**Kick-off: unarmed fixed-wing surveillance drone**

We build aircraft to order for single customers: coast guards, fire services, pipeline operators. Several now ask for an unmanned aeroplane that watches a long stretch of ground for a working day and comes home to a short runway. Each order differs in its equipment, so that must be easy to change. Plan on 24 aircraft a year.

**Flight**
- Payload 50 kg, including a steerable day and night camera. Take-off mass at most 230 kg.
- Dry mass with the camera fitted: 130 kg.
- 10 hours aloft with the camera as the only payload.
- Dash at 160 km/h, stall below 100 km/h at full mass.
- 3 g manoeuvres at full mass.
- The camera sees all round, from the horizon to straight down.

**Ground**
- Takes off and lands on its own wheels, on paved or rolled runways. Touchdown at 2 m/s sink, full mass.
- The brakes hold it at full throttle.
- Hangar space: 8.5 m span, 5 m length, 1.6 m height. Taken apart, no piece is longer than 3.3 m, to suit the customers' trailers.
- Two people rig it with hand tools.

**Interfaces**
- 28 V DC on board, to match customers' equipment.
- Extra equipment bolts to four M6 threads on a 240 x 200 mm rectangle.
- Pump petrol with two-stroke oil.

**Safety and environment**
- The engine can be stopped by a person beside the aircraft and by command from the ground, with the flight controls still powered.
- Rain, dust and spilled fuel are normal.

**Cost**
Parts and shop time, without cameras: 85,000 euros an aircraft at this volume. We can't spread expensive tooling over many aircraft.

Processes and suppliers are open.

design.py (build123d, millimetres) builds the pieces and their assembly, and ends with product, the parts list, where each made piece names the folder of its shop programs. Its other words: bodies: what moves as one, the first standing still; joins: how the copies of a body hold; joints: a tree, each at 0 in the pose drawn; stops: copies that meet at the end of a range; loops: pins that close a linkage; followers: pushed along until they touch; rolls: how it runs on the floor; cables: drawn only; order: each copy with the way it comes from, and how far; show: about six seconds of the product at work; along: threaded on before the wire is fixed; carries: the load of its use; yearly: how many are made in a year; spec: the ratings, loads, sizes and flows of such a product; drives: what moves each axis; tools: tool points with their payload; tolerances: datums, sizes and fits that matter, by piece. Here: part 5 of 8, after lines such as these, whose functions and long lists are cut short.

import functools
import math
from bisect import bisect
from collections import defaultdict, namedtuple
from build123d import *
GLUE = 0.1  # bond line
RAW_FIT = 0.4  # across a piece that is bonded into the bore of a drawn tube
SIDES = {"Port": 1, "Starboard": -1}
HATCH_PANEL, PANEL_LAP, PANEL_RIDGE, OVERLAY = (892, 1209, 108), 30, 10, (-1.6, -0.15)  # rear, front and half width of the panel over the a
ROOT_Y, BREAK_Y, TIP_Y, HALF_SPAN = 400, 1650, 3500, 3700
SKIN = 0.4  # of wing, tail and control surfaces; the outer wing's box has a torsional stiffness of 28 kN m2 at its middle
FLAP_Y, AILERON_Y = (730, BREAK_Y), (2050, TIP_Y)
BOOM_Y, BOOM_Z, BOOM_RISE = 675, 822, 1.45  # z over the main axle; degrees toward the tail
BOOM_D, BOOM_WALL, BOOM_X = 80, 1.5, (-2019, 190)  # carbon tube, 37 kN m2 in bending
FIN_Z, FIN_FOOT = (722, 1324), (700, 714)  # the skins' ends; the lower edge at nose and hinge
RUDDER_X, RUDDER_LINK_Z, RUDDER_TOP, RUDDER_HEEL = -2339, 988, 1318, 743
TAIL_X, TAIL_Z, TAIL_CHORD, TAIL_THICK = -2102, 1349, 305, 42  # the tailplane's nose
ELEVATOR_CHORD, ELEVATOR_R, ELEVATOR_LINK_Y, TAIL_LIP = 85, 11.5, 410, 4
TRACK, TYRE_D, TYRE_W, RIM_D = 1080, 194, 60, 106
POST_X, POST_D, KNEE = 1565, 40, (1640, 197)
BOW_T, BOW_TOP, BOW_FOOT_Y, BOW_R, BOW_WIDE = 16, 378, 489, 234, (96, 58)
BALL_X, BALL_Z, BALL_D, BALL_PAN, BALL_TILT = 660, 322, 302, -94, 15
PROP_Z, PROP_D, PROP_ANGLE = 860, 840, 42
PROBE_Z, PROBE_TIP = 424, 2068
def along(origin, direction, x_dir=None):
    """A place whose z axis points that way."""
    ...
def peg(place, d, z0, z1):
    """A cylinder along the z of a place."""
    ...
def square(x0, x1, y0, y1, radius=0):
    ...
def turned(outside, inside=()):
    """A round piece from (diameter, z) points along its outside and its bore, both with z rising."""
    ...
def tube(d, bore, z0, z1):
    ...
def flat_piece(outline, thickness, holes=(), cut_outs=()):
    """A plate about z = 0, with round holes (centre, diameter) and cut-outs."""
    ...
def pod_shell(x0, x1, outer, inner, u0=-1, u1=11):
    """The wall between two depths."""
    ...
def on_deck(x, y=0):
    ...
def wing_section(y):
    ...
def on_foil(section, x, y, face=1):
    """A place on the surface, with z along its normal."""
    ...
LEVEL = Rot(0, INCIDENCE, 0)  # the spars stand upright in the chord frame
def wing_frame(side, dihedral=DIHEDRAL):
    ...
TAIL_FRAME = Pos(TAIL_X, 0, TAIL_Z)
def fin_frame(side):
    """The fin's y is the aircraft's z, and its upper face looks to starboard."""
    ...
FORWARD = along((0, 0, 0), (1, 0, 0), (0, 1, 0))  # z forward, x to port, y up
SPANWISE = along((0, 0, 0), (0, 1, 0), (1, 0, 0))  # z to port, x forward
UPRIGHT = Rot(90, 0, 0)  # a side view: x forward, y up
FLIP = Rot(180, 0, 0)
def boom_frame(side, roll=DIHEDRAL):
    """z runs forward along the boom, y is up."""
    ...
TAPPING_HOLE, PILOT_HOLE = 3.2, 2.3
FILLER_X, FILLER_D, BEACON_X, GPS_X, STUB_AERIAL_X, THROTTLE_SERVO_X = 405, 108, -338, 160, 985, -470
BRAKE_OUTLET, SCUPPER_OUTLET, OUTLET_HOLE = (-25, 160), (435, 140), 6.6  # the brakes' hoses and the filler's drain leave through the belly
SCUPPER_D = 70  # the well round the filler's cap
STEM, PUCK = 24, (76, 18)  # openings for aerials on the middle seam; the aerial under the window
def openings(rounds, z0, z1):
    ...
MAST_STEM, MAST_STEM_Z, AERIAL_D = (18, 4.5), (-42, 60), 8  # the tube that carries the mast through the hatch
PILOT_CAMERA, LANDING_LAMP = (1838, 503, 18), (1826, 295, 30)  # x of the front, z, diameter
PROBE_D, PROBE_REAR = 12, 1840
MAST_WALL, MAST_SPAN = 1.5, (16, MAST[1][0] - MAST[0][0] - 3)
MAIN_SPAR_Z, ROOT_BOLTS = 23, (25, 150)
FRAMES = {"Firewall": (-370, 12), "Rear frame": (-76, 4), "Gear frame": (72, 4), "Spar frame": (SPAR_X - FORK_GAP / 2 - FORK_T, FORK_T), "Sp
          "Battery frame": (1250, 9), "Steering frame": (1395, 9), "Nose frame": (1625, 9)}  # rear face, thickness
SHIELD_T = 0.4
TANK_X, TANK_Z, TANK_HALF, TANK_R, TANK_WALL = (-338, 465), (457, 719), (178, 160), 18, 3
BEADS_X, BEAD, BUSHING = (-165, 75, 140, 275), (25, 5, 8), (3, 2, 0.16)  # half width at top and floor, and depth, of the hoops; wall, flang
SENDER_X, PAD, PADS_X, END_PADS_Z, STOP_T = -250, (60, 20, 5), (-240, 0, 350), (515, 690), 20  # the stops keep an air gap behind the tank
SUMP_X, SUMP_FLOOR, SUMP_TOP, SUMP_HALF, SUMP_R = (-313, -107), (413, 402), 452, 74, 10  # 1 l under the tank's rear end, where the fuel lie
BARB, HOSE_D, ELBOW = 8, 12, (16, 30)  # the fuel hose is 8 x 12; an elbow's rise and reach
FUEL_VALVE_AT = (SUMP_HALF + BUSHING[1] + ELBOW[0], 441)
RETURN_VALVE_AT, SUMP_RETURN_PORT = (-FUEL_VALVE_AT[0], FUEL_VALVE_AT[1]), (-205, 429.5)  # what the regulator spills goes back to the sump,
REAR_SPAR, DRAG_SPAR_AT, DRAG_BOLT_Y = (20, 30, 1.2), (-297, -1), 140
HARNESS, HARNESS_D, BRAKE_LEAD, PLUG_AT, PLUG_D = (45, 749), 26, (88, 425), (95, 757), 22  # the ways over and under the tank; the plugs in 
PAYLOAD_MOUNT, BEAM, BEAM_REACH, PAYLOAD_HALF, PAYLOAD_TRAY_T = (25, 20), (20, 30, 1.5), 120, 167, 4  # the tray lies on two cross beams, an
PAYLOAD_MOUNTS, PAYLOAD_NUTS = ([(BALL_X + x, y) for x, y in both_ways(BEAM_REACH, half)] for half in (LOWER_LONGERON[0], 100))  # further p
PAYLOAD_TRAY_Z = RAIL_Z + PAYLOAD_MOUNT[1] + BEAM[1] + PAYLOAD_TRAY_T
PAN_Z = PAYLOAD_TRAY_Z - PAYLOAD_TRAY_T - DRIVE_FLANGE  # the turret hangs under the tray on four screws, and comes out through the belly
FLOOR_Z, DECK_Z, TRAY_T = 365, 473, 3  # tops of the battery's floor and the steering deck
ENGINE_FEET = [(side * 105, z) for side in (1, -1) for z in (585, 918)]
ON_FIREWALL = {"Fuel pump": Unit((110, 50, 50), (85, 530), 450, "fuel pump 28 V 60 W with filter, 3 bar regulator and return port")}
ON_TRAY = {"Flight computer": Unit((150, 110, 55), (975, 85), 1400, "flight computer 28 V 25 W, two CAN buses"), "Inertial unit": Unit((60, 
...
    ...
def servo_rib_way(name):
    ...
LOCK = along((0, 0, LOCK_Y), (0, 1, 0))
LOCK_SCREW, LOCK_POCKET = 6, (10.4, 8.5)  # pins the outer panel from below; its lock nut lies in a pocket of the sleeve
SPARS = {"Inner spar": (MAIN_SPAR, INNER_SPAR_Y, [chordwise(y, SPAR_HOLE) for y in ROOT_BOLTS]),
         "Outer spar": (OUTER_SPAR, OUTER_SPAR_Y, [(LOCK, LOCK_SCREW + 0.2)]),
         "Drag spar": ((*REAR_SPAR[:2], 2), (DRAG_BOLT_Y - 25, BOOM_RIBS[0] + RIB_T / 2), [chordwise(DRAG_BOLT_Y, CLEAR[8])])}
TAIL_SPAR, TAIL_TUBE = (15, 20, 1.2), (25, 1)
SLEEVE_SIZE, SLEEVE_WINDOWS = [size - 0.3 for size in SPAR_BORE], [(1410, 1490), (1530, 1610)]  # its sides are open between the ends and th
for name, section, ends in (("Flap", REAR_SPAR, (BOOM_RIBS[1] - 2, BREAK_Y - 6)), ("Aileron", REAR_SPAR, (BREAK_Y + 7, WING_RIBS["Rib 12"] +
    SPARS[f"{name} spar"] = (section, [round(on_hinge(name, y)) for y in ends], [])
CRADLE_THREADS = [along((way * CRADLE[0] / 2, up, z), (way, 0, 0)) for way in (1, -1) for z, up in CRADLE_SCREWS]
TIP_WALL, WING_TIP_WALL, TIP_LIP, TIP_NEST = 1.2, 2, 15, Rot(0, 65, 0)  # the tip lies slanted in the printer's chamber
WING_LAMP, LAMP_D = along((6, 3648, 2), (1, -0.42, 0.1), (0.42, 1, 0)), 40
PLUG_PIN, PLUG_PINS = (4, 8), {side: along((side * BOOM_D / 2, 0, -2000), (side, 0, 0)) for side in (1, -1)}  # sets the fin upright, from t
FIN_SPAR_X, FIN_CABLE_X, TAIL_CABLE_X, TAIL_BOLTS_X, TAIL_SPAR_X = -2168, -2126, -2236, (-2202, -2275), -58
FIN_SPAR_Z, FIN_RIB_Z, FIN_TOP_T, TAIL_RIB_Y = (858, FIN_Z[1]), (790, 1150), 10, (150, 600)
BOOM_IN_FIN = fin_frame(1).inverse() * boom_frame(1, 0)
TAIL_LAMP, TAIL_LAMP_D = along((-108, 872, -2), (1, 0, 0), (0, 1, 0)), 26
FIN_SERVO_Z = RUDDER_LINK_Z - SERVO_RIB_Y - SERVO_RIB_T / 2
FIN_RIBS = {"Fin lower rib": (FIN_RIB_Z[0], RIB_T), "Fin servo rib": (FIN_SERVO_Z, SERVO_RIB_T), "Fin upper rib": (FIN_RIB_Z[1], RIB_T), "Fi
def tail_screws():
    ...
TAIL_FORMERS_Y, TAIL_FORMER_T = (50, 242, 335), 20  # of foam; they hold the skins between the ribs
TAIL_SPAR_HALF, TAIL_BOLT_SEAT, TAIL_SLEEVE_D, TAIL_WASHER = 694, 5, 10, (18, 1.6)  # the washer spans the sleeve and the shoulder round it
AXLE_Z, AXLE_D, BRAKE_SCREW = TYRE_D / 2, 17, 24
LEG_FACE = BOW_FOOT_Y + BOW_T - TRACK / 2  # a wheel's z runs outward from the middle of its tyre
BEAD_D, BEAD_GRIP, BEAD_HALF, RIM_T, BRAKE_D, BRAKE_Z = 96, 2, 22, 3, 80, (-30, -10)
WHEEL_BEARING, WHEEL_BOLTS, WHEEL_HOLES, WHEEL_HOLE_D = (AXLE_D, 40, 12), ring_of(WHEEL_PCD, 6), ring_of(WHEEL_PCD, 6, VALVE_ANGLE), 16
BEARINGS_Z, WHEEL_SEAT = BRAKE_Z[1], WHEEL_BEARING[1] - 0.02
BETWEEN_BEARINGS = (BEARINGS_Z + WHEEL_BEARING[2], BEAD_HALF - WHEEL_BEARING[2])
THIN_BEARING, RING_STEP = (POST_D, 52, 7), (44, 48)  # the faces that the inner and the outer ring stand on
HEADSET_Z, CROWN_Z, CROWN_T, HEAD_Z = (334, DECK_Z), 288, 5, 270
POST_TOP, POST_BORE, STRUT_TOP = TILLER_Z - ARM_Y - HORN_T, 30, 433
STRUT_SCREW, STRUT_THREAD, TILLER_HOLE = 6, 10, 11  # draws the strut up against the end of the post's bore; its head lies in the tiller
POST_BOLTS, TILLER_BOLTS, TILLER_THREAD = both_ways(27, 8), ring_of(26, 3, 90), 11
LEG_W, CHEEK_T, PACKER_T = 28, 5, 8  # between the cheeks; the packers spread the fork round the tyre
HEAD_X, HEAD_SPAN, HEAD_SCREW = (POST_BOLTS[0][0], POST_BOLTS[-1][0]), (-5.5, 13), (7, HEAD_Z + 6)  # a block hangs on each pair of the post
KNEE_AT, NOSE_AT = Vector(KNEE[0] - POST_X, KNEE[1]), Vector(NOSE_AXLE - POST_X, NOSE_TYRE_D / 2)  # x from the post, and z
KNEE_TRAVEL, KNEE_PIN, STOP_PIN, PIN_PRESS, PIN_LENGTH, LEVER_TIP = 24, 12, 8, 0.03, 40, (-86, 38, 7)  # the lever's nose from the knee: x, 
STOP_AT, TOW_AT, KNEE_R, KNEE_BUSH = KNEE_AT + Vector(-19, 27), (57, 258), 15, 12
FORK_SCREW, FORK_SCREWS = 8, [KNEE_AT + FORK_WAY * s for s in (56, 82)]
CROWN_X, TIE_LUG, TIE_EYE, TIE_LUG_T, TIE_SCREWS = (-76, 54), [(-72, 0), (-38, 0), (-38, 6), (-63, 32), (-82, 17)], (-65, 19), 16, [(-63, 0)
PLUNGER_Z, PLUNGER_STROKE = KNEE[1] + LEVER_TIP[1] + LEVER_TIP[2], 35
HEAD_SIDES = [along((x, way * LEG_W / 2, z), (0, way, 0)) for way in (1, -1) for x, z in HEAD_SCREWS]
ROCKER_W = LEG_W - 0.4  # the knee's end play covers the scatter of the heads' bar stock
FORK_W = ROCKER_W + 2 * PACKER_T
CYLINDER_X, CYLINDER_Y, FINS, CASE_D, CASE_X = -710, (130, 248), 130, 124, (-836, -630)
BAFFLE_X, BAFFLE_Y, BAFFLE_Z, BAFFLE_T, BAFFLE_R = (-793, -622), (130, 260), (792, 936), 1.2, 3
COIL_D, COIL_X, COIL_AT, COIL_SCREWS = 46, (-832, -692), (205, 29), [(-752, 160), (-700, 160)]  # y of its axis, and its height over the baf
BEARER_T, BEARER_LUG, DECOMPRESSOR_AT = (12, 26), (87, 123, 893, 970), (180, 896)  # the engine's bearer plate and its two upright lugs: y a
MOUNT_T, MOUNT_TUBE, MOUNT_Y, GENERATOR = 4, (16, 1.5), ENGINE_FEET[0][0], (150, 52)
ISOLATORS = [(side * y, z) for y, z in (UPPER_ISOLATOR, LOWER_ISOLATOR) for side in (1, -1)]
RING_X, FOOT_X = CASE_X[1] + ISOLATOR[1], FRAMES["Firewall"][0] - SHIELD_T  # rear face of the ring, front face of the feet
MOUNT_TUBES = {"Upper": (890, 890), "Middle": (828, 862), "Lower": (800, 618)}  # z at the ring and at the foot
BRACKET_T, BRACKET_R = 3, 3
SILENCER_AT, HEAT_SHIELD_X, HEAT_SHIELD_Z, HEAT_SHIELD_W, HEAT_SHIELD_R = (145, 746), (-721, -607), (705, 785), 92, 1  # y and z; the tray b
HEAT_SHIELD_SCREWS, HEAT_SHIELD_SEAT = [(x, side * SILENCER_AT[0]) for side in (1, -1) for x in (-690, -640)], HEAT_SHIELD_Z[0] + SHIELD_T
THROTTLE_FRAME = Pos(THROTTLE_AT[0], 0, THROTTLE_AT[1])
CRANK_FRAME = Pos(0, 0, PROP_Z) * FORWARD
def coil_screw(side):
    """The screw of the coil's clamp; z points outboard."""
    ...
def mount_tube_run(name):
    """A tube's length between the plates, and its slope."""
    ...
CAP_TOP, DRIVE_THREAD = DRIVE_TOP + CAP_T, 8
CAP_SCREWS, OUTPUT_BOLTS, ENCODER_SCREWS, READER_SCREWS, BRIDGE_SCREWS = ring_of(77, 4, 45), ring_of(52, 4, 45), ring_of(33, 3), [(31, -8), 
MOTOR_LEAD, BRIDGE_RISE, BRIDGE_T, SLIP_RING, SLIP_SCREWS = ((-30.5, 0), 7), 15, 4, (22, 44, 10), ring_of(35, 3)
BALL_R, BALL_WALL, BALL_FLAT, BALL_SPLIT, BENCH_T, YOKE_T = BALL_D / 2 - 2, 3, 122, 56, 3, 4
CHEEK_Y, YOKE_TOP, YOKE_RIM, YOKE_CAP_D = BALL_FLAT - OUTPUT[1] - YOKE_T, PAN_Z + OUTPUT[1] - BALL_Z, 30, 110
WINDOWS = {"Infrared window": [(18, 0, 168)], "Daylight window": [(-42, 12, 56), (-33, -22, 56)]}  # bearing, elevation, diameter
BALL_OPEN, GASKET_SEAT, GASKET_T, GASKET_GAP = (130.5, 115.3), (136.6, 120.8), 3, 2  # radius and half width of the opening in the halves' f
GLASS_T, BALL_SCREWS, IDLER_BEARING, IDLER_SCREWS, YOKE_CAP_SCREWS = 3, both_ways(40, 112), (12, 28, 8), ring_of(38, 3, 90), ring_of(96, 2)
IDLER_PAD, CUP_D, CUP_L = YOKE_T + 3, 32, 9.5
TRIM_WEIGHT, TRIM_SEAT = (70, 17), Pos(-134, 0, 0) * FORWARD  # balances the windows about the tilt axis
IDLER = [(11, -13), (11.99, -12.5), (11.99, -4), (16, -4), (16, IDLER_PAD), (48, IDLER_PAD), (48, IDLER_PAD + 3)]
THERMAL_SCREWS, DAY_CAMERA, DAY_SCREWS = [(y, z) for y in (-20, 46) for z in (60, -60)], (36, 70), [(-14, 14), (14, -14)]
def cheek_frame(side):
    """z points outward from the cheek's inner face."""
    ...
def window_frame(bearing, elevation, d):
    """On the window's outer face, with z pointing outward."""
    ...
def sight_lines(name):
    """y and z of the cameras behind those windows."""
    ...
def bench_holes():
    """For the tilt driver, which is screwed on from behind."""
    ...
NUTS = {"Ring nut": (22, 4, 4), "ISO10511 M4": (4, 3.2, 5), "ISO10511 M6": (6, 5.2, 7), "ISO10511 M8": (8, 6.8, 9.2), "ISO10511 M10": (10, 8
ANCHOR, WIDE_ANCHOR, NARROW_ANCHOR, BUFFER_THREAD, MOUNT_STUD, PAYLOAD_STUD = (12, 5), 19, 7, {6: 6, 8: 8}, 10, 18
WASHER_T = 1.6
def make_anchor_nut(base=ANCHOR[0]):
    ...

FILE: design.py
FITTINGS = {  # round fittings: (diameter, z) along the outside, with z = 0 on the wall that carries them; the air data probe's z is the aircraft's x
    "Beacon": [(15.8, -14), (15.8, 0.1), (40, 0.1), (40, 8), (36, 10), (54, 30), (54, 35)],
    "Satellite aerial": [(STEM - 1, -14), (STEM - 1, 0.1), (70, 0.1), (70, 4), (56, 10), (20, 12)],
    "Transponder aerial": [(STEM - 0.2, -14), (STEM - 0.2, 0.1), (36, 0.1), (36, 3), (8, 6), (6, 22)],
    "Fuel sender": [(12, -245), (12, 0), (46, 0), (46, 7), (18, 7), (18, 14)],
    "Harness socket": [(PLUG_D, -22), (PLUG_D, 0), (30, 0), (30, 3), (PLUG_D, 3), (PLUG_D, 18)],
    "Stop button": [(12, -24), (12, 0), (18, 0), (18, 2), (12, 2), (12, 5)],
    "Master switch": [(22, -35), (22, 0), (30, 0), (30, 2), (16, 3)],
    "Pilot camera": [(PILOT_CAMERA[2], -50), (PILOT_CAMERA[2], 0)],
    "Landing lamp": [(LANDING_LAMP[2], -19.9), (LANDING_LAMP[2], 0), (18, 4)],
    "Mast aerial": [(AERIAL_D, MAST_STEM_Z[0] - 8), (AERIAL_D, MAST_SPAN[1] - 4)],
    "Air data probe": [(PROBE_D, PROBE_REAR), (PROBE_D, 1932.1), (20, 1932.1), (20, 1950), (PROBE_D, 1956), (10, 2000), (7, 2004), (7, PROBE_TIP - 4), (4, PROBE_TIP)],
    "Backup aerial": [(PUCK[0], 0), (PUCK[0], PUCK[1] - 4), (PUCK[0] - 8, PUCK[1]), (10, PUCK[1]), (10, PUCK[1] + 10)],
    "Drain valve": [(12, -12), (12, 0), (20, 0), (20, 4), (8, 4), (8, 20)],
    "Compass": [(11.8, -10), (11.8, 0.1), (24, 0.1), (24, 14)],
}


def make_fitting(name):
    return turned(FITTINGS[name])


def make_tank_elbow():
    """The bead on its stem locks behind the bushing; its barb points along x."""
    (rise, reach), bore = ELBOW, BARB - 2
    with BuildPart() as elbow:
        add(turned([(12, -14), (14, -11.2), (12, -11.2), (12, 0), (20, 0), (20, 3), (12, 3), (12, rise + 6)]))
        add(Pos(0, 0, rise) * FORWARD * turned([(BARB, 0), (BARB, reach - 4), (BARB + 1, reach - 4), (BARB - 0.5, reach)]))
        add([peg(Location(), bore + 1, -14, rise + 4), peg(Pos(0, 0, rise) * FORWARD, bore, 0, reach)], mode=Mode.SUBTRACT)
    return elbow.part


DRAIN_TUBE = (-18, 16)


def make_drain_tube():
    """It lets the scupper's petrol fall clear of the skin."""
    d, (inside, outside) = OUTLET_HOLE - GLUE, DRAIN_TUBE
    return turned([(d, inside), (d, 0.1), (14, 0.1), (14, 2), (d, 2), (d, outside)], [(5, inside), (5, outside)])


def make_sump_neck():
    """Its collar lies between the bushings of sump and tank."""
    collar = TANK_Z[0] - SUMP_TOP - 2 * BUSHING[1]
    return turned([(25, -11), (25, 0), (31, 0), (31, collar), (25, collar), (25, collar + 11)], [(21, -11), (21, collar + 11)])


VALVE_ENDS, RETURN_VALVE_ENDS, VALVE_BARB = (-46, 80), (-46, 32), 22


def make_fuel_valve(ends=VALVE_ENDS):
    """Its stem passes the firewall, and its body stands on the tank's side."""
    rear, front = ends
    return turned([(BARB, rear), (BARB, -22), (PLUG_D, -22), (PLUG_D, 0), (28, 0), (28, front - VALVE_BARB), (BARB, front - VALVE_BARB), (BARB, front)], [(6, rear), (6, front)])


def make_tank_bushing(stem):
    """The stem squeezes its wall against the hole in the tank."""
    wall, flange, squeeze = BUSHING
    hole, free_bore = stem + 2 * wall, stem - 2 * wall * squeeze / (1 - squeeze)
    return turned([(hole, -9), (hole, 0), (hole + 6, 0), (hole + 6, flange)], [(free_bore, -9), (free_bore, flange)])


FILLER_CAP_D, SCUPPER_DEPTH, SCUPPER_SPOUT = 52, 22, Pos(15, 26, -36)  # the spout's end, from the middle of the cap


def make_filler():
    """The neck from the tank up to the deck, with its flush cap; a gutter round the cap catches what is spilled, and the flange is bedded on the deck's camber."""
    here = Pos(-FILLER_X, 0, -TANK_Z[1] - BUSHING[1])
    deck = here * on_deck(FILLER_X)
    top = deck.position.Z - SCUPPER_DEPTH + 8
    with BuildPart() as filler:
        add(turned([(25, -16), (25, 0), (42, 0), (42, top)], [(20, -16), (20, 6), (38, 14), (38, top)]))
        add(deck * turned([(SCUPPER_D, -SCUPPER_DEPTH), (SCUPPER_D, 0.1), (FILLER_D, 0.1), (FILLER_D, 2), (FILLER_D - 8, 4), (FILLER_CAP_D, 4), (FILLER_CAP_D - 2, 6)]))
        add(deck * tube(FILLER_D, SCUPPER_D + 10, -6, 1) - here * pod_shell(FILLER_X - 70, FILLER_X + 70, OVERLAY[1], 25, 8, 12))
        add(peg(deck * SCUPPER_SPOUT, OUTLET_HOLE - GLUE, 0, 16))
        add([deck * tube(SCUPPER_D - 3, FILLER_CAP_D + 1, 2 - SCUPPER_DEPTH, 8), peg(deck * SCUPPER_SPOUT, 5, 0, 20)], mode=Mode.SUBTRACT)
    return filler.part


def make_cable_saddle():
    """An anchor nut with a lug for a cable tie."""
    with BuildPart() as saddle:
        add(make_anchor_nut(WIDE_ANCHOR))
        add(Pos(0, 0, ANCHOR[1] - 1) * flat_piece(square(2.5, 17, -4, 4, 1), 1, cut_outs=[square(11, 13, -2.5, 2.5)]))
    return saddle.part


def make_grommet(d, long=6):
    return turned([(d - GLUE, -long), (d - GLUE, 0), (d + 4, 0), (d + 4, 1.5)], [(d - 2.5, -long), (d - 2.5, 1.5)])


def make_idler_pin():
    with BuildPart() as pin:
        add(turned(IDLER))
        add(openings([(at, TAPPING_HOLE) for at in IDLER_SCREWS], IDLER_PAD, IDLER_PAD + 3), mode=Mode.SUBTRACT)
    return pin.part


# ---------------------------------------------------------------- Where each copy stands, and in which order it is put
# "glue" is structural epoxy in the airframe and retaining compound on bearings and motor parts.
# Lamps, aerials, probe, compass, pilot camera, filler, drain tube, windows and grommets are bedded in a sealant that is cut to change them, and are listed under "glue" too
# The anchor nuts lock their screws, so no compound touches the skins. Other screws without a lock nut are set with thread-locking compound, and those of propeller and engine are wired as well; neither is drawn
PLACES, JOINS, JOINTS, LOOPS, DRIVES, FASTENERS = defaultdict(list), [], [], [], [], {}
BODIES = defaultdict(list, airframe=[])
FORE, AFT, PORT, STARBOARD, UP, DOWN = (Vector(way) for way in ((1, 0, 0), (-1, 0, 0), (0, 1, 0), (0, -1, 0), (0, 0, 1), (0, 0, -1)))
OUTBOARD, HERE = {1: SPANWISE, -1: UPRIGHT}, Location()
FASTENER_KINDS = {"ISO4762": "Cap screw", "ISO7380": "Button screw", "ISO4026": "Set screw", "TAPPING": "Tapping screw", "ISO10511": "Lock nut", "ISO4035": "Thin nut"}


def listed(vector):
    return [round(c, 4) for c in vector]


def out(place):
    return Plane(place).z_dir


def on_side_of(side, place):
    """A place on the port wing, or its image on the starboard one."""
    plane = Plane(place)
    return along(*(Vector(v.X, side * v.Y, v.Z) for v in (plane.origin, plane.z_dir, plane.x_dir)))


def join(kind, copy, *others):
    JOINS.extend([copy, other, kind] for other in others)


class Stage:
    """A run of assembly steps. Places and ways are given in its frame, and its copies belong to its body."""

    def __init__(self, name, frame=HERE, body="airframe"):
        self.name, self.frame, self.body, self.steps = name.lower(), frame, body, []

    def copy(self, piece, place, body=None):
        PLACES[piece].append(self.frame * place)
        name = f"{piece}-{len(PLACES[piece])}"
        BODIES[body or self.body].append(name)
        return name

    def way(self, way):
        return listed((Location((0, 0, 0), self.frame.orientation) * Pos(way)).position.normalized())

    def step(self, copies, way=None, travel=None):
        """A way is a direction, or a list of moves from the place outward."""
        if not self.steps:
            self.steps.append({"put": copies})
        elif isinstance(way, list):
            self.steps.append({"put": copies, "path": [[round(c * move.length, 2) for c in self.way(move)] for move in way]})
        else:
            self.steps.append({"put": copies, "from": self.way(way), "travel": round(travel)})
        return copies

    def put(self, piece, place, way=None, travel=None, body=None, **joins):
        (copy,) = self.step([self.copy(piece, place, body)], way, travel)
        for kind, others in joins.items():
            join(kind, copy, *([others] if isinstance(others, str) else others))
        return copy

    def put_all(self, piece, places, way, travel, body=None, **joins):
        copies = self.step([self.copy(piece, place, body) for place in places], way, travel)
        for kind, other in joins.items():
            join(kind, other, *copies)
        return copies

    def put_unit(self, parts, way=None, travel=None):
        """The fixed and the moving parts of one bought unit: (piece, place, body)."""
        return self.step([self.copy(*part) for part in parts], way, travel)

    def fit(self, stage, way=None, travel=None):
        self.steps.append({"group": stage.name, "steps": stage.steps})
        self.step([f"@{stage.name}"], way, travel)

    def fasten(self, size, places, body=None, then=None, travel=None):
        """Screws or nuts; one with a negative travel comes from its seat's side, and then gives the moves that lead a covered one out into the open."""
        standard, thread = size.split()
        piece, batches = f"{FASTENER_KINDS[standard]} {thread}", defaultdict(list)
        FASTENERS[piece], travel = size, travel or (16 if size in NUTS else float(thread.split("x")[1]) + 2)
        for place in places:
            if then:
                self.put(piece, place, [out(place) * travel, *then(place.position)], body=body)
            else:
                batches[tuple(listed(out(place)))].append(place)
        for way, batch in batches.items():
            self.put_all(piece, batch, Vector(way) * math.copysign(1, travel), abs(travel), body)

    def bearing(self, name, place, way, inner, outer, seat):
        """A ball bearing whose rings belong to those bodies."""
        rings = self.put_unit([(f"{name} inner ring", place, inner), (f"{name} outer ring", place, outer)], way, 30)
        join("press", rings[1], seat)
        return rings[0]

    def grommets(self, wall, holes, face):
        """Lines the cables' holes (centre, diameter) in a metal wall, from that face."""
        for at, d in holes:
            self.put(f"Grommet {d}", face * Pos(*at), out(face), 12, glue=wall)

    def point(self, place):
        return {"at": listed((self.frame * place).position), "axis": self.way(out(place))}

    def hinge(self, name, on, place, **more):
        """The body of that name turns about the place's z."""
        JOINTS.append({"name": name, "type": "hinge", "on": on, "moves": name, **self.point(place), **more})
        return name


def holes_at(frame, points, z=0, flip=False):
    return [frame * Pos(x, y, z) * (FLIP if flip else HERE) for x, y in points]


class Linkage:
    """A servo, its arm and the pushrod to one horn."""

    def __init__(self, kind, name, frame, hand):
        self.link, self.name, self.frame, self.hand = LINKS[kind], name.lower(), frame, hand
        self.servo, self.tip = SERVOS[self.link.servo], Vector(arm_tip(self.link)[0], 0, arm_tip(self.link)[1])
        self.facing = OUTBOARD[-hand]  # z points from the servo toward the rod
        self.inward, self.above = out(frame * self.facing), out(frame)

    def plate(self, y):
        return self.frame * Pos(0, self.hand * y) * UPRIGHT

    def at_servo(self, y, rake=0):
        return self.frame * Pos(self.link.reach, self.hand * y, self.link.rise) * Rot(0, rake, 0)

    def put_servo(self, stage):
        link, arm = self.link, stage.hinge(f"{self.name} servo", "airframe", self.at_servo(0) * UPRIGHT)
        self.by = stage.put_unit([(f"{link.servo} case", self.at_servo(SERVO_FACE) * self.facing, None), (f"{link.servo} shaft", self.at_servo(SERVO_FACE, link.rake) * self.facing, arm)], -self.inward, 16)
        stage.fasten("ISO7380 M3x8", holes_at(self.at_servo(SERVO_RIB_Y) * self.facing, servo_screws(self.servo)))
        stage.put(f"{link.arm} servo arm", self.at_servo(ARM_Y + HORN_T / 2, link.rake) * UPRIGHT, self.inward, 10, arm)
        stage.put("Arm washer", self.at_servo(ARM_Y) * self.facing, self.inward, 5, arm)
        stage.fasten("ISO7380 M4x10", [self.at_servo(ARM_Y - ARM_WASHER[1]) * self.facing], arm)

    def put_rod(self, stage, body):
        link, arm, name = self.link, f"{self.name} servo", f"{self.name} rod"
        length, slope = math.hypot(link.reach, link.rise), math.degrees(math.atan2(link.rise, link.reach))
        line, cut = self.frame * Pos(self.tip) * Rot(0, -slope, 0), round(length) - 2 * (SHANK - ROD_THREAD + 1)
        ends, rod = [line * UPRIGHT, line * Pos(length, 0, 0) * UPRIGHT * Rot(0, 0, 180)], Stage(name, stage.frame, name)
        FASTENERS[f"Pushrod {cut}"] = f"ROD M4x{cut}"
        rod.put(f"Pushrod {cut}", line * Pos((length + cut) / 2, 0, 0) * FORWARD)
        for end, carrier in zip(ends, (body, arm)):
            rod.fasten("ISO4035 M4", [end * FORWARD * Pos(0, 0, SHANK + 2) * FLIP])
            rod.put_unit([("Rod end", end, None), ("Rod end ball", end, carrier)], -out(end * FORWARD), 12)
        stage.fit(rod, self.above, 30)
        for end, carrier in zip(ends, (body, arm)):
            stage.fasten("ISO7380 M4x16", [along(end.position + self.inward * ARM_Y, self.inward)], carrier)
        stage.hinge(name, arm, ends[1])
        LOOPS.append({"between": [name, body], **stage.point(ends[0])})

    def lock_hinge_rod(self, stage, kind, body):
        seat = set_screw_seat(kind)
        stage.fasten("ISO4026 M4x8", [self.plate(ARM_Y + HORN_T / 2) * seat * Pos(0, 0, seat.position.Y + HINGE_ROD / 2 + 8)], body, travel=22)

    def drive(self, joint, speed):
        DRIVES.append({"joint": joint, "by": self.by, "rated": self.servo.rated, "peak": self.servo.peak, "speed": speed, "brake": False})


def put_hinges(stage, name, hinge, spar, side=1):
    """Each plate is pushed down the spar on a rod, and its screws set it while the glue cures."""
    (section, (_, end), _), back = SPARS[f"{name} spar"], -out(hinge * FORWARD)
    spanwise = out(hinge * OUTBOARD[side])
    for y in HINGES[name]:
        seat = hinge * Pos(EYE_REACH, side * on_hinge(name, y)) * along((0, 0, 0), AFT, UP)
        stage.put("Wing hinge plate" if section == REAR_SPAR else "Tail hinge plate", seat * Pos(0, 0, -section[2] - HINGE_PLATE[1] / 2), spanwise, end - on_hinge(name, y) + 20, glue=spar)
        bracket = stage.put("Hinge bracket", seat, back, 20)
        stage.put("Hinge bush", seat * Pos(0, -HINGE_BUSH[1] / 2, EYE_REACH) * SPANWISE, spanwise, 12, press=bracket)
        stage.fasten("ISO7380 M4x10", holes_at(seat, EYE_SCREWS, EYE_FOOT[1]))


def put_anchors(stage, skin, places, depth, piece="Anchor nut"):
    for place in places:
        stage.put(piece, place * Pos(0, 0, -depth) * FLIP, -out(place), 8, glue=skin)


def put_lid(stage, piece, name, way, screws):
    lid = stage.put(piece, HERE, way, 70)
    stage.fasten("ISO7380 M4x8", [screw * Pos(0, 0, 0 if name in FLUSH_LIDS else HATCH_T + LID_GAP) for screw in screws])
    return lid


def hang_surface(stage, kind, name, hinge, place, linkages, travel, speed):
    """A control surface with its ribs and horns, then its hinge rod and pushrods."""
    body, back = stage.hinge(name, "airframe", hinge * (SPANWISE if kind == "Rudder" else UPRIGHT), range=travel), -out(hinge * FORWARD)
    surface, length = Stage(name, stage.frame, body), rod_span(kind)[1] - rod_span(kind)[0]
    skin, stations = surface.put(kind, place), surface_ribs(kind)
    ribs = surface.put_all(f"{SURFACE_KIND[kind]} surface rib", [place * Pos(0, 0, z) for z in stations], out(place), length + 10, glue=skin)
    for linkage, at in zip(linkages, horn_stations(kind)):
        beside = [rib for rib, z in zip(ribs, stations) if abs(z - at) < HORN_T]
        surface.put(f"{kind} horn", linkage.plate(ARM_Y + HORN_T / 2), linkage.above if kind == "Rudder" else -back, 50, glue=beside)
    stage.fit(surface, back, 70)
    way, beyond = (-out(place), AILERON_Y[0] - BREAK_Y + 10) if kind == "Aileron" else (out(place), 15)
    stage.put(f"{kind} hinge rod", place, way, length + beyond, body)
    for linkage in linkages:
        linkage.lock_hinge_rod(stage, kind, body)
        linkage.put_rod(stage, body)
        linkage.drive(body, speed)

def wing_panel(label, side, panel):
    stage, kind, outboard = Stage(f"{label} {panel} wing", wing_frame(side)), PANELS[panel][1], PORT * side
    link, inner = LINKS[kind], panel == "inner"
    hinge, ribs, half_ribs, skins = link.hinge(link.y, side), [], [], []
    spar_place = LEVEL * along((0, 0, MAIN_SPAR_Z if inner else OUTER_SPAR_Z), outboard, FORE * side)
    spar = stage.put("Inner spar" if inner else "Outer spar", spar_place)
    if inner:
        for y in ROOT_BOLTS[::-1]:
            stage.put("Root block", spar_place * Pos(RAW_FIT / 2 - GLUE, 0, y), -outboard, y + 10, glue=spar)
        socket = Stage(f"{label} spar sleeve", stage.frame * spar_place)
        sleeve = socket.put("Spar sleeve", HERE)
        socket.fasten(f"ISO10511 M{LOCK_SCREW}", [LOCK * Pos(0, 0, LOCK_POCKET[1] - SLEEVE_SIZE[1] / 2) * FLIP])
        stage.fit(socket, outboard, 290)
        join("glue", sleeve, spar)
    for name, y in WING_RIBS.items():
        if (y < BREAK_Y) != inner or name == "Rib 8":
            continue
        ribs.append(stage.put(name, Pos(0, side * y) * UPRIGHT, outboard, PANELS[panel][0][1] - y + 10, glue=spar))
        if name in HALF_RIBS:
            half_ribs.append(ribs[-1])
        if abs(y - BREAK_Y) < 20:
            away = outboard * (-1 if inner else 1)
            bush = stage.put("Pin bush", along((INCIDENCE_AT[0], side * y + away.Y * RIB_T / 2, INCIDENCE_AT[1]), away), away, 15, glue=ribs[-1])  # bonded with the two panels joined
            if not inner:
                stage.put("Incidence pin", Pos(INCIDENCE_AT[0], side * (y + RIB_T / 2 + PIN_BUSH[2] - INCIDENCE_PIN[1]), INCIDENCE_AT[1]) * OUTBOARD[side], -outboard, 20, glue=bush)
        if y < BOOM_RIBS[1] + RIB_T:
            stage.grommets(ribs[-1], [(CABLE_WAY, CABLE_HOLE)], Pos(0, side * y + RIB_T / 2) * UPRIGHT * Pos(0, 0, RIB_T))
        if y in BOOM_RIBS:
            cradles, way = [wing_frame(side).inverse() * boom_frame(side) * Pos(0, 0, x) for x in CRADLE_X], side * (1 if y > BOOM_Y else -1)
            if y < BOOM_Y:
                stage.put_all("Boom cradle", cradles, outboard, 20)
            stage.fasten("ISO4762 M5x16", [cradle * hole * Pos(0, 0, RIB_T) for cradle in cradles for hole in CRADLE_THREADS if hole.position.X * way > 0])
    if inner:
        drag_place = LEVEL * Pos(DRAG_SPAR_AT[0], 0, DRAG_SPAR_AT[1]) * OUTBOARD[side]
        drag = stage.put("Drag spar", drag_place, -outboard, 240, glue=ribs[:2])
        stage.put("Drag block", drag_place * Pos(0, 0, DRAG_BOLT_Y), -outboard, 45, glue=drag)
    linkage = Linkage(kind, f"{label} {kind}", link_frame(link, side), link.hand * side)
    rib_place = linkage.plate(SERVO_RIB_Y + SERVO_RIB_T / 2)
    servo_rib = stage.put(f"{kind} servo rib", rib_place, out(LEVEL * along((0, 0, 0), AFT)), 20, glue=spar)
    stage.grommets(servo_rib, [servo_rib_way(kind)], rib_place * Pos(0, 0, SERVO_RIB_T / 2))
    rear_place = hinge * Pos(EYE_REACH + REAR_SPAR[0] / 2, 0) * OUTBOARD[side]
    rear = stage.put(f"{kind} spar", rear_place, out(rear_place), SPARS[f"{kind} spar"][1][1] - SPARS[f"{kind} spar"][1][0] + 5, glue=[*ribs[2 * inner:], servo_rib])
    put_hinges(stage, kind, hinge, rear, side)
    linkage.put_servo(stage)
    lid_screws, edge = [on_side_of(side, place) for place in hatch_screws(kind)], []
    if not inner:
        edge.append(stage.put("Rib 8", Pos(0, side * WING_RIBS["Rib 8"]) * UPRIGHT, AFT, 20, glue=rear))
    edge.append(stage.put(f"{label} {panel} trailing core", HERE, AFT, 150, glue=ribs[0]))
    for level, face in (("lower", -1), ("upper", 1)):
        piece = f"{label} {panel} {level} skin"
        shell = Stage(piece, stage.frame)
        skins.append(shell.put(piece, HERE))
        if face == link.face:
            wall = skins[-1] if inner else shell.put(f"{label} aileron doubler", HERE, DOWN, 20, glue=skins[-1])
            put_anchors(shell, wall, lid_screws, flush_wall(not inner)[1] + GLUE / 2, "Wide anchor nut" if inner else "Anchor nut")
        if inner:
            join("glue", shell.put(f"{label} root {level} core", HERE, DOWN * face, 80, glue=skins[-1]), spar, drag)
        join("glue", shell.put(f"{label} {panel} {level} core", HERE, DOWN * face, 80, glue=skins[-1]), spar, rear, *half_ribs)
        if face < 0:
            edge.append(shell.put(f"{label} {panel} nose strip", strip_frame(panel, side), UP, 40))
        stage.fit(shell, UP * face, 110)
        join("glue", skins[-1], *edge, *(rib for rib in ribs if rib not in half_ribs), *[servo_rib] * (face != link.face))
    travel, speed = ([0, 35], 20) if inner else ([-20, 20], 100)
    hang_surface(stage, kind, linkage.name, hinge, hinge * Rot(0, -DROOP, 0) * OUTBOARD[side], [linkage], travel, speed)
    lid = put_lid(stage, f"{label} {kind.lower()} lid", kind, linkage.above, lid_screws)
    if inner and side < 0:
        seat = on_side_of(side, on_foil(wing_section, *COMPASS_AT))
        stage.put("Compass", seat, out(seat), 15, glue=skins[1])
        stage.put("Compass blister", HERE, out(seat), 30, glue=skins[1])
    if not inner:
        stage.put(f"{label} aileron fairing", HERE, UP, 40, glue=lid)
        tip = stage.put(f"{label} wing tip", TIP_NEST.inverse(), outboard, 25, glue=skins)
        lamp = on_side_of(side, WING_LAMP)
        stage.put(f"{label} lamp", lamp, Plane(lamp).x_dir, 45, glue=tip)
    return stage


def wing(label, side):
    stage = wing_panel(label, side, "inner")
    stage.fit(wing_panel(label, side, "outer"), PORT * side, 290)
    stage.fasten(f"ISO4762 M{LOCK_SCREW}x60", [LEVEL * Pos(0, side * LOCK_Y, MAIN_SPAR_Z - inner_spar(LOCK_Y)[1] / 2) * FLIP])
    return stage


def boom_and_fin(label, side):
    stage = Stage(f"{label} boom")
    boom = stage.put("Boom", boom_frame(side))
    for x in CRADLE_X:
        stage.put("Boom ring", boom_frame(side) * Pos(0, 0, x), out(boom_frame(side)), BOOM_X[1] - x + 20, glue=boom)
    fin, link = Stage(f"{label} fin", fin_frame(side)), LINKS["Rudder"]
    rise, hinge, flat = Vector(0, 1, 0), rudder_hinge(RUDDER_LINK_Z), lambda z: Pos(0, z) * UPRIGHT
    plug = fin.put("Boom plug", BOOM_IN_FIN)
    spar = fin.put("Fin spar", Pos(FIN_SPAR_X, 0) * SPANWISE, rise, 60, glue=plug)
    ribs = [fin.put(name, flat(z), rise, FIN_Z[1] - z + 10, glue=spar) for name, (z, _) in list(FIN_RIBS.items())[1:]]
    fin.grommets(ribs[0], [((FIN_CABLE_X, 0), CABLE_HOLE)], flat(FIN_SERVO_Z - SERVO_RIB_T / 2))
    rear = fin.put("Rudder spar", hinge * Pos(EYE_REACH + TAIL_SPAR[0] / 2, 0) * SPANWISE, AFT, 30, glue=ribs)
    ribs.append(fin.put("Fin lower rib", flat(FIN_RIB_Z[0]), -rise, 60, glue=rear))
    put_hinges(fin, "Rudder", hinge, rear)
    linkage, skins = Linkage("Rudder", f"{label} rudder", hinge, link.hand), []
    linkage.put_servo(fin)
    for piece, face in (("Plain fin skin", -1), ("Servo fin skin", 1)):
        shell = Stage(f"{label} {piece}", fin.frame)
        skins.append(shell.put(piece, HERE))
        if face > 0:
            put_anchors(shell, shell.put("Rudder doubler", HERE, DOWN, 20, glue=skins[-1]), hatch_screws("Rudder"), flush_wall(True)[1] + GLUE / 2)
        else:
            ribs.append(shell.put("Fin nose strip", strip_frame("fin"), UP, 30))
        fin.fit(shell, UP * face, 60)
        join("glue", skins[-1], *ribs)
    fin.put("Fin foot", HERE, -rise, 20, glue=skins)
    hang_surface(fin, "Rudder", linkage.name, hinge, hinge * SPANWISE, [linkage], [-25, 25], 100)
    put_lid(fin, "Rudder lid", "Rudder", UP, hatch_screws("Rudder"))
    fin.put("Rudder fairing", HERE, UP, 40, glue=skins[1])
    stage.fit(fin, -out(boom_frame(side)), 100)
    join("glue", plug, boom)
    pin = boom_frame(side) * PLUG_PINS[side]
    stage.put("Plug pin", pin * Pos(0, 0, -PLUG_PIN[1]), out(pin), 12, glue=plug)
    return stage


def tailplane():
    stage, link, hinge = Stage("tailplane", TAIL_FRAME), LINKS["Elevator"], elevator_hinge(0)
    spar, ribs, skins = stage.put("Tail spar", Pos(TAIL_SPAR_X, 0) * SPANWISE), [], []
    stations = {ELEVATOR_LINK_Y + SERVO_RIB_Y + SERVO_RIB_T / 2: "Tail servo rib", **dict.fromkeys(TAIL_RIB_Y, "Tail rib"), **dict.fromkeys(TAIL_FORMERS_Y, "Tail former")}
    for y, piece in sorted(stations.items()):
        ribs += [stage.put(piece, Pos(0, side * y) * UPRIGHT, PORT * side, TAIL_SPAR_HALF - y + 20, glue=spar) for side in (1, -1)]
    rear = stage.put("Elevator spar", hinge * Pos(EYE_REACH + TAIL_SPAR[0] / 2, 0) * SPANWISE, AFT, 30, glue=ribs)
    put_hinges(stage, "Elevator", hinge, rear)
    linkages = [Linkage("Elevator", f"{label} elevator", link_frame(link, side), side) for label, side in SIDES.items()]
    for linkage in linkages:
        linkage.put_servo(stage)
    for piece, face in (("Lower tail skin", -1), ("Upper tail skin", 1)):
        shell = Stage(piece, stage.frame)
        skins.append(shell.put(piece, HERE))
        put_anchors(shell, skins[-1], tail_screws() * (face > 0), SKIN + GLUE / 2)
        if face < 0:
            ribs.append(shell.put("Tail nose strip", strip_frame("tail"), UP, 30))
        stage.fit(shell, UP * face, 60)
        join("glue", skins[-1], *ribs)
    hang_surface(stage, "Elevator", "elevator", hinge, hinge * SPANWISE, linkages, [-25, 25], 100)
    for label, side in SIDES.items():
        put_lid(stage, f"{label} elevator lid", "Elevator", UP, [place for place in tail_screws() if place.position.Y * side > 0])
        tip = stage.put(f"{label} tail tip", HERE, PORT * side, 90, glue=[spar, *skins])
        stage.put_all("Tail sleeve", [Pos(x - TAIL_X, side * BOOM_Y, FIN_Z[1] - TAIL_Z) for x in TAIL_BOLTS_X], DOWN, 35, glue=tip)
        stage.put("Tail lamp", on_side_of(side, TAIL_LAMP), PORT * side, 30, glue=tip)
    return stage


def main_gear():
    stage = Stage("main gear")
    stage.put("Gear bow", HERE)
    for label, side in SIDES.items():
        frame = along((0, side * TRACK / 2, AXLE_Z), PORT * side, (-side, 0, 0))
        wheel = Stage(f"{label} wheel", frame, stage.hinge(f"{label.lower()} wheel", "airframe", Pos(frame.position) * SPANWISE))
        hub = wheel.put("Wheel hub", HERE)
        wheel.bearing("Wheel bearing", Pos(0, 0, BEARINGS_Z), DOWN, "airframe", wheel.body, hub)
        wheel.put("Bearing spacer", HERE, UP, 25, "airframe")
        wheel.bearing("Wheel bearing", Pos(0, 0, BETWEEN_BEARINGS[1]), UP, "airframe", wheel.body, hub)
        wheel.put("Main tyre", HERE, UP, 60)
        wheel.put("Wheel rim", Pos(0, 0, BEAD_HALF + RIM_T / 2), UP, 15)
        wheel.put_unit([("Brake body", HERE, "airframe"), ("Brake drum", HERE, None)], DOWN, 40)
        wheel.fasten("ISO4762 M5x40", holes_at(HERE, WHEEL_BOLTS, BEAD_HALF + RIM_T))
        stage.fit(wheel, PORT * side, 20)
        stage.fasten("ISO4762 M8x25", holes_at(frame, [(0, BRAKE_SCREW)], LEG_FACE - BOW_T, True))
        stage.put("Main axle", frame, PORT * side, 85)
        stage.put("Axle washer", frame * Pos(0, 0, LEG_FACE - BOW_T) * FLIP, -PORT * side, 5)
        stage.fasten("ISO7380 M8x20", holes_at(frame, [(0, 0)], LEG_FACE - BOW_T - 2, True))
    return stage


def nose_leg():
    stage, side_view = Stage("nose leg", Pos(POST_X, 0), "steering"), lambda y: Pos(0, y) * UPRIGHT
    across = lambda at, y, side: along((at[0], side * y, at[1]), PORT * side)
    knee, axle = (tuple(point)[:2] for point in (KNEE_AT, NOSE_AT))
    stage.put("Steering post", HERE)
    stage.put_unit([("Leg strut", HERE, None), ("Leg strut rod", Pos(0, 0, PLUNGER_Z), "plunger")], DOWN, 160)
    stage.fasten(f"ISO4762 M{STRUT_SCREW}x50", [Pos(0, 0, POST_TOP)])
    stage.put("Crown plate", Pos(0, 0, CROWN_Z - CROWN_T / 2), DOWN, 60)
    stage.put_all("Leg head", [Pos(x, 0) for x in HEAD_X], DOWN, 60)
    stage.fasten("ISO4762 M5x20", holes_at(HERE, POST_BOLTS, CROWN_Z + 5))
    stage.put("Mooring lug", Pos(0, 0, CROWN_Z) * UPRIGHT, UP, 10)
    stage.fasten("ISO7380 M5x12", holes_at(HERE, TIE_SCREWS, CROWN_Z - CROWN_T, True))
    cheeks = [stage.put("Leg cheek", side_view(side * (LEG_W + CHEEK_T) / 2), PORT * side, 10) for side in (1, -1)]
    stage.fasten("ISO7380 M6x16", [hole * Pos(0, 0, CHEEK_T) for hole in HEAD_SIDES])
    fork = Stage("nose fork", stage.frame, stage.hinge("knee", "steering", across(knee, 0, 1), range=[0, KNEE_TRAVEL]))
    rocker = fork.put("Leg rocker", side_view(0))
    for side in (1, -1):
        fork.put("Knee bush", across(knee, ROCKER_W / 2 - KNEE_BUSH, side), PORT * side, 25, press=rocker)
        fork.put("Fork packer", side_view(side * (ROCKER_W + PACKER_T) / 2), PORT * side, 10)
        fork.put("Fork blade", side_view(side * (FORK_W + CHEEK_T) / 2), PORT * side, 10)
        fork.fasten(f"ISO7380 M{FORK_SCREW}x25", [across(tuple(at), FORK_W / 2 + CHEEK_T, side) for at in FORK_SCREWS])
    fork.put_unit([("Nose wheel", across(axle, 0, 1), fork.hinge("nose wheel", "knee", across(axle, 0, 1))), ("Nose wheel sleeve", across(axle, 0, 1), None)], DOWN, 80)
    fork.fasten("ISO7380 M8x65", [across(axle, FORK_W / 2 + CHEEK_T, -1)])
    fork.fasten("ISO10511 M8", [across(axle, FORK_W / 2 + CHEEK_T, 1)])
    stage.fit(fork, DOWN, 80)
    stage.put("Knee pin", across(knee, -PIN_LENGTH / 2, 1), PORT, 60, press=cheeks)
    stage.put("Stop pin", across(tuple(STOP_AT), -PIN_LENGTH / 2, 1), PORT, 60, press=cheeks)
    stage.put("Tow pin", across(TOW_AT, -PIN_LENGTH / 2, 1), PORT, 60, press=cheeks)
    JOINTS.append({"name": "plunger", "type": "slide", "on": "steering", "moves": "plunger", **stage.point(Pos(0, 0, PLUNGER_Z)), "range": [0, PLUNGER_STROKE]})
    return stage


def ball_drive(name, frame, fixed, moving, angle, slip_ring=False):
    stage, turn = Stage(name, frame, fixed), Rot(0, 0, angle)
    housing = stage.put("Drive housing", HERE)
    lower = stage.bearing("Thin bearing", HERE, DOWN, moving, fixed, housing)
    shaft = stage.put("Drive shaft", turn, DOWN, 70, moving, glue=lower)
    stator, rotor = stage.put_unit([("Motor stator", HERE, fixed), ("Motor rotor", HERE, moving)], UP, 50)
    join("glue", stator, housing)
    join("glue", rotor, shaft)
    cap = stage.put("Drive cap", HERE, UP, 20)
    stage.fasten("ISO4762 M3x10", holes_at(HERE, CAP_SCREWS, CAP_TOP))
    stage.grommets(cap, [MOTOR_LEAD], Pos(0, 0, CAP_TOP))
    join("glue", shaft, stage.bearing("Thin bearing", Pos(0, 0, CAP_TOP - THIN_BEARING[2]), UP, moving, fixed, cap))
    stage.put_unit([("Encoder ring", Pos(0, 0, CAP_TOP) * turn, moving), ("Encoder reader", Pos(0, 0, CAP_TOP), fixed)], UP, 10)
    stage.fasten("ISO7380 M3x10", holes_at(turn, ENCODER_SCREWS, CAP_TOP + 4), moving)
    stage.fasten("ISO7380 M3x10", holes_at(HERE, READER_SCREWS, CAP_TOP + 4))
    if slip_ring:
        top = CAP_TOP + BRIDGE_RISE + BRIDGE_T
        stage.put_all("Bridge spacer", holes_at(HERE, BRIDGE_SCREWS, CAP_TOP), UP, 10)
        stage.put("Slip ring bridge", Pos(0, 0, top - BRIDGE_T / 2), UP, 10)
        stage.fasten("ISO4762 M3x25", holes_at(HERE, BRIDGE_SCREWS, top))
        _, spindle = stage.put_unit([("Slip ring stator", Pos(0, 0, top), fixed), ("Slip ring rotor", Pos(0, 0, top), moving)], UP, 65)
        join("glue", spindle, shaft)
        stage.fasten("ISO7380 M3x6", holes_at(HERE, SLIP_SCREWS, top + 2.5))
    else:
        stage.put("Cable seal", HERE, DOWN, 20, moving, press=shaft)
    DRIVES.append({"joint": name.split()[0], "by": [stator, rotor], "rated": 1.25, "peak": 3.5, "speed": 60, "brake": False})
    return stage


PAN_FRAME = Pos(BALL_X, 0, BALL_Z) * Rot(0, 0, BALL_PAN)
TILT_FRAME = PAN_FRAME * Rot(0, BALL_TILT, 0)
TILT_DRIVE = along((0, BALL_FLAT - YOKE_T, 0), STARBOARD, FORE)


def camera_ball():
    stage, bench_x = Stage("ball", TILT_FRAME, "tilt"), BALL_SPLIT - BENCH_T
    back = stage.put("Ball back", HERE)
    idler = along((0, -BALL_FLAT, 0), PORT)
    stage.bearing("Idler bearing", idler, STARBOARD, "pan", "tilt", stage.put("Idler cup", idler, STARBOARD, 15, glue=back))
    stage.put("Insert", TRIM_SEAT, FORE, 200, press=back)
    stage.put("Trim weight", TRIM_SEAT, FORE, 200)
    stage.fasten("ISO4762 M4x25", [TRIM_SEAT * Pos(0, 0, TRIM_WEIGHT[1])], travel=200)
    stage.fit(ball_drive("tilt drive", TILT_FRAME * TILT_DRIVE, "tilt", "pan", BALL_TILT), STARBOARD, 20)
    stage.fasten("ISO7380 M4x10", holes_at(TILT_DRIVE, DRIVE_BOLTS, -YOKE_T, True))
    bench = Stage("camera bench", TILT_FRAME * FORWARD, "tilt")
    plate = bench.put("Camera bench", Pos(0, 0, bench_x + BENCH_T / 2))
    bench.put_all("Clinch nut", holes_at(HERE, [at for at, _ in bench_holes()], BALL_SPLIT), UP, 5, press=plate)
    put_units(bench, ON_BENCH, along((0, 0, bench_x), DOWN, AFT), "ISO7380 M4x8", DOWN)
    bench.put("Thermal camera", Pos(0, 0, bench_x), DOWN, 50)
    bench.fasten("ISO7380 M4x10", holes_at(HERE, THERMAL_SCREWS, BALL_SPLIT))
    for at in sight_lines("Daylight window"):
        bench.put("Day camera", Pos(*at, bench_x), DOWN, 40)
        bench.fasten("ISO7380 M3x8", holes_at(Pos(*at), DAY_SCREWS, BALL_SPLIT))
    stage.fit(bench, FORE, 170)
    stage.put("Ball gasket", Pos(BALL_SPLIT - GASKET_GAP + GASKET_T / 2, 0) * FORWARD, FORE, 50)
    front = Stage("ball front", TILT_FRAME, "tilt")
    shell = front.put("Ball front", HERE)
    front.put_all("Insert", holes_at(FORWARD, BALL_SCREWS, BALL_SPLIT, True), AFT, 12, press=shell)
    for piece, rows in WINDOWS.items():
        for row in rows:
            front.put(piece, window_frame(*row), out(window_frame(*row)), 8, glue=shell)
    stage.fit(front, FORE, 50)
    stage.put_all("Sealing washer", holes_at(FORWARD, BALL_SCREWS, bench_x - 8, True), AFT, 150)
    stage.fasten("ISO4762 M4x20", holes_at(FORWARD, BALL_SCREWS, bench_x - 9, True), travel=170)
    return stage


def put_tray(stage, piece, top, thickness, units):
    """A plate with the clinch nuts for its units pressed in from below."""
    tray = stage.put(piece, Pos(0, 0, top - thickness / 2))
    stage.put_all("Clinch nut", holes_at(HERE, [at for at, _ in unit_holes(units)], top - thickness, True), DOWN, 5, press=tray)
    return tray


def put_units(stage, units, frame, screw, way=UP, travel=20, then=None):
    for name, unit in units.items():
        place = frame * Pos(*unit.at)
        stage.put(name, place, way, travel)
        stage.fasten(screw, holes_at(place, unit_screws(unit), UNIT_FLANGE), then=then)


def payload():
    stage = Stage("payload tray")
    tray = put_tray(stage, "Payload tray", PAYLOAD_TRAY_Z, PAYLOAD_TRAY_T, ON_PAYLOAD_TRAY)
    for x, _ in PAYLOAD_NUTS[::2]:
        rail = Stage(f"payload beam {x}", along((x, 0, PAYLOAD_TRAY_Z - PAYLOAD_TRAY_T - BEAM[1] / 2), PORT, AFT))
        beam = rail.put("Payload beam", HERE)
        rail.put_all("Rivet nut M6", [place for place, _ in BEAM_NUT_HOLES], PORT, 16, crimp=beam)
        stage.fit(rail, DOWN, 10)
        join("glue", tray, beam)
    put_units(stage, ON_PAYLOAD_TRAY, Pos(0, 0, PAYLOAD_TRAY_Z), "ISO7380 M4x10")
    return stage


def turret():
    stage = Stage("turret")
    stage.hinge("pan", "airframe", PAN_FRAME)
    stage.hinge("tilt", "pan", PAN_FRAME * UPRIGHT, range=[BALL_TILT - 110, BALL_TILT + 10])
    stage.put("Yoke", PAN_FRAME, body="pan")
    stage.fit(ball_drive("pan drive", Pos(BALL_X, 0, PAN_Z), "airframe", "pan", BALL_PAN, True), UP, 20)
    stage.fasten("ISO7380 M4x12", holes_at(PAN_FRAME, OUTPUT_BOLTS, YOKE_TOP - 2 * BALL_WALL, True), "pan")
    stage.fit(camera_ball(), DOWN, 240)
    driven, idle = (PAN_FRAME * cheek_frame(side) for side in (1, -1))
    stage.fasten("ISO7380 M4x10", holes_at(driven, OUTPUT_BOLTS, YOKE_T), "pan", then=lambda at: [out(driven) * 20, DOWN * 200])
    stage.put("Idler pin", idle, out(idle), 40, "pan")
    stage.fasten("TAPPING 2.9x9.5", holes_at(idle, IDLER_SCREWS, IDLER_PAD + 3), "pan")
    for cheek in (driven, idle):
        stage.put("Yoke cap", cheek, out(cheek), 20, "pan")
        stage.fasten("TAPPING 2.9x9.5", holes_at(cheek, YOKE_CAP_SCREWS, 12), "pan")
    return stage


def frame_place(name):
    return Pos(FRAMES[name][0] + FRAMES[name][1] / 2, 0) * FORWARD

def engine_bay():
    """The firewall with all that hangs behind it."""
    stage, rear = Stage("engine bay"), along((FOOT_X, 0, 0), AFT, STARBOARD)
    wall, inside = stage.put("Firewall", frame_place("Firewall")), front_of("Firewall")
    stage.put("Fire shield", Pos(FOOT_X + SHIELD_T / 2, 0) * FORWARD, AFT, 10, glue=wall)
    for d, points in FIREWALL_SCREWS.items():
        stage.put_all(f"Tee nut M{d}", holes_at(FORWARD, points, inside), FORE, 15)
    for piece, at in (("Generator socket", HARNESS), ("Engine socket", (-HARNESS[0], HARNESS[1])), ("Fuel valve", FUEL_VALVE_AT), ("Return valve", RETURN_VALVE_AT)):
        stage.put(piece, Pos(inside, *at) * FORWARD, FORE, 50)
        stage.put("Ring nut", Pos(FOOT_X, *at) * FORWARD * FLIP, AFT, 40)
    stage.put_all("Tank stop", [Pos(inside + STOP_T / 2, 0, z) * FORWARD for z in END_PADS_Z], FORE, 10, glue=wall)
    put_units(stage, ON_FIREWALL, rear, "ISO4762 M4x16", AFT)
    power = Stage("engine")
    crank, lever = stage.hinge("propeller", "airframe", CRANK_FRAME * FLIP), stage.hinge("throttle", "airframe", THROTTLE_FRAME * SPANWISE, range=[-40, 40])
    turning = CRANK_FRAME * Rot(0, 0, -PROP_ANGLE)
    engine, shaft, *_ = power.put_unit([("Engine", HERE, None), ("Crankshaft", turning, crank), ("Throttle lever", THROTTLE_FRAME, lever), *((name, HERE, None) for name in ("Engine bearer", "Throttle body", "Fuel line")),
                                        *(("Decompressor", Pos(CYLINDER_X + FINS / 2 + 1, side * DECOMPRESSOR_AT[0], DECOMPRESSOR_AT[1]) * FORWARD, None) for side in (1, -1))])
    DRIVES.append({"joint": crank, "by": [engine, shaft], "rated": 41, "peak": 44, "speed": 39000, "brake": False})
    for label, side in SIDES.items():
        power.put(f"{label} baffle", HERE, UP, 160)
        power.put(f"{label} ignition coil", Pos(0, 0, BAFFLE_Z[1]), UP, 20)
        power.fasten("ISO4762 M5x16", [Pos(x, side * y, BAFFLE_Z[1] + 5) for x, y in COIL_SCREWS])
        power.fasten("ISO7380 M5x8", [Pos(0, 0, BAFFLE_Z[1]) * coil_screw(side)])
    power.put_all("Heat shield", [Pos(0, side * SILENCER_AT[0]) for side in (1, -1)], DOWN, 90)
    power.fasten("ISO7380 M5x8", holes_at(HERE, HEAT_SHIELD_SCREWS, HEAT_SHIELD_Z[0], True))
    power.put_all("Engine isolator", holes_at(FORWARD, ISOLATORS, CASE_X[1]), FORE, 60)
    mount = Stage("engine mount")
    ring = mount.put("Mount ring", Pos(RING_X + MOUNT_T / 2, 0) * FORWARD)
    for side in (1, -1):
        tubes = [mount.put(f"{name} mount tube", Pos(RING_X + MOUNT_T, side * MOUNT_Y, z) * Rot(0, -mount_tube_run(name)[1], 0) * along((0, 0, 0), FORE, UP), FORE, 10, weld=ring) for name, (z, _) in MOUNT_TUBES.items()]
        mount.put("Mount foot", Pos(FOOT_X - MOUNT_T / 2, side * MOUNT_Y) * FORWARD, FORE, 10, weld=tubes)
    power.fit(mount, FORE, 40)
    upper, lower = ISOLATORS[:2], ISOLATORS[2:]
    for place in holes_at(FORWARD, upper, RING_X + MOUNT_T):
        power.put("Washer", place, [FORE * 5, UP * 90])
    power.put_all("Washer", holes_at(FORWARD, lower, RING_X + MOUNT_T), FORE, 5)
    power.fasten("ISO4762 M8x12", holes_at(FORWARD, upper, RING_X + MOUNT_T + WASHER_T), then=lambda at: [UP * 90])
    power.fasten("ISO4762 M8x12", holes_at(FORWARD, lower, RING_X + MOUNT_T + WASHER_T))
    throttle, linkage = Stage("throttle servo"), Linkage("Throttle", "throttle", THROTTLE_FRAME, 1)
    throttle.put("Throttle bracket", HERE)
    linkage.put_servo(throttle)
    stage.fit(throttle, AFT, 10)
    stage.fasten("ISO4762 M4x16", holes_at(FORWARD, THROTTLE_SCREWS, FOOT_X - BRACKET_T, True))
    stage.fit(power, AFT, 130)
    stage.fasten("ISO4762 M8x16", holes_at(FORWARD, ENGINE_FEET, FOOT_X - MOUNT_T, True), then=lambda at: [PORT * 2 * at.Y])
    return stage, wall, linkage, turning


def avionics(top):
    stage, board = Stage("avionics"), Pos(*BOARD_AT, top + SPACER)
    tray = put_tray(stage, "Avionics tray", top, TRAY_T, ON_TRAY)
    stage.put_all("Board standoff", holes_at(board, BOARD_HOLES, -SPACER - TRAY_T), DOWN, 14, press=tray)
    put_units(stage, ON_TRAY, Pos(0, 0, top), "ISO7380 M4x8")
    stage.put("Distribution board", board, UP, 10)
    stage.fasten("ISO7380 M3x8", holes_at(board, BOARD_HOLES, BOARD[2]))
    return stage
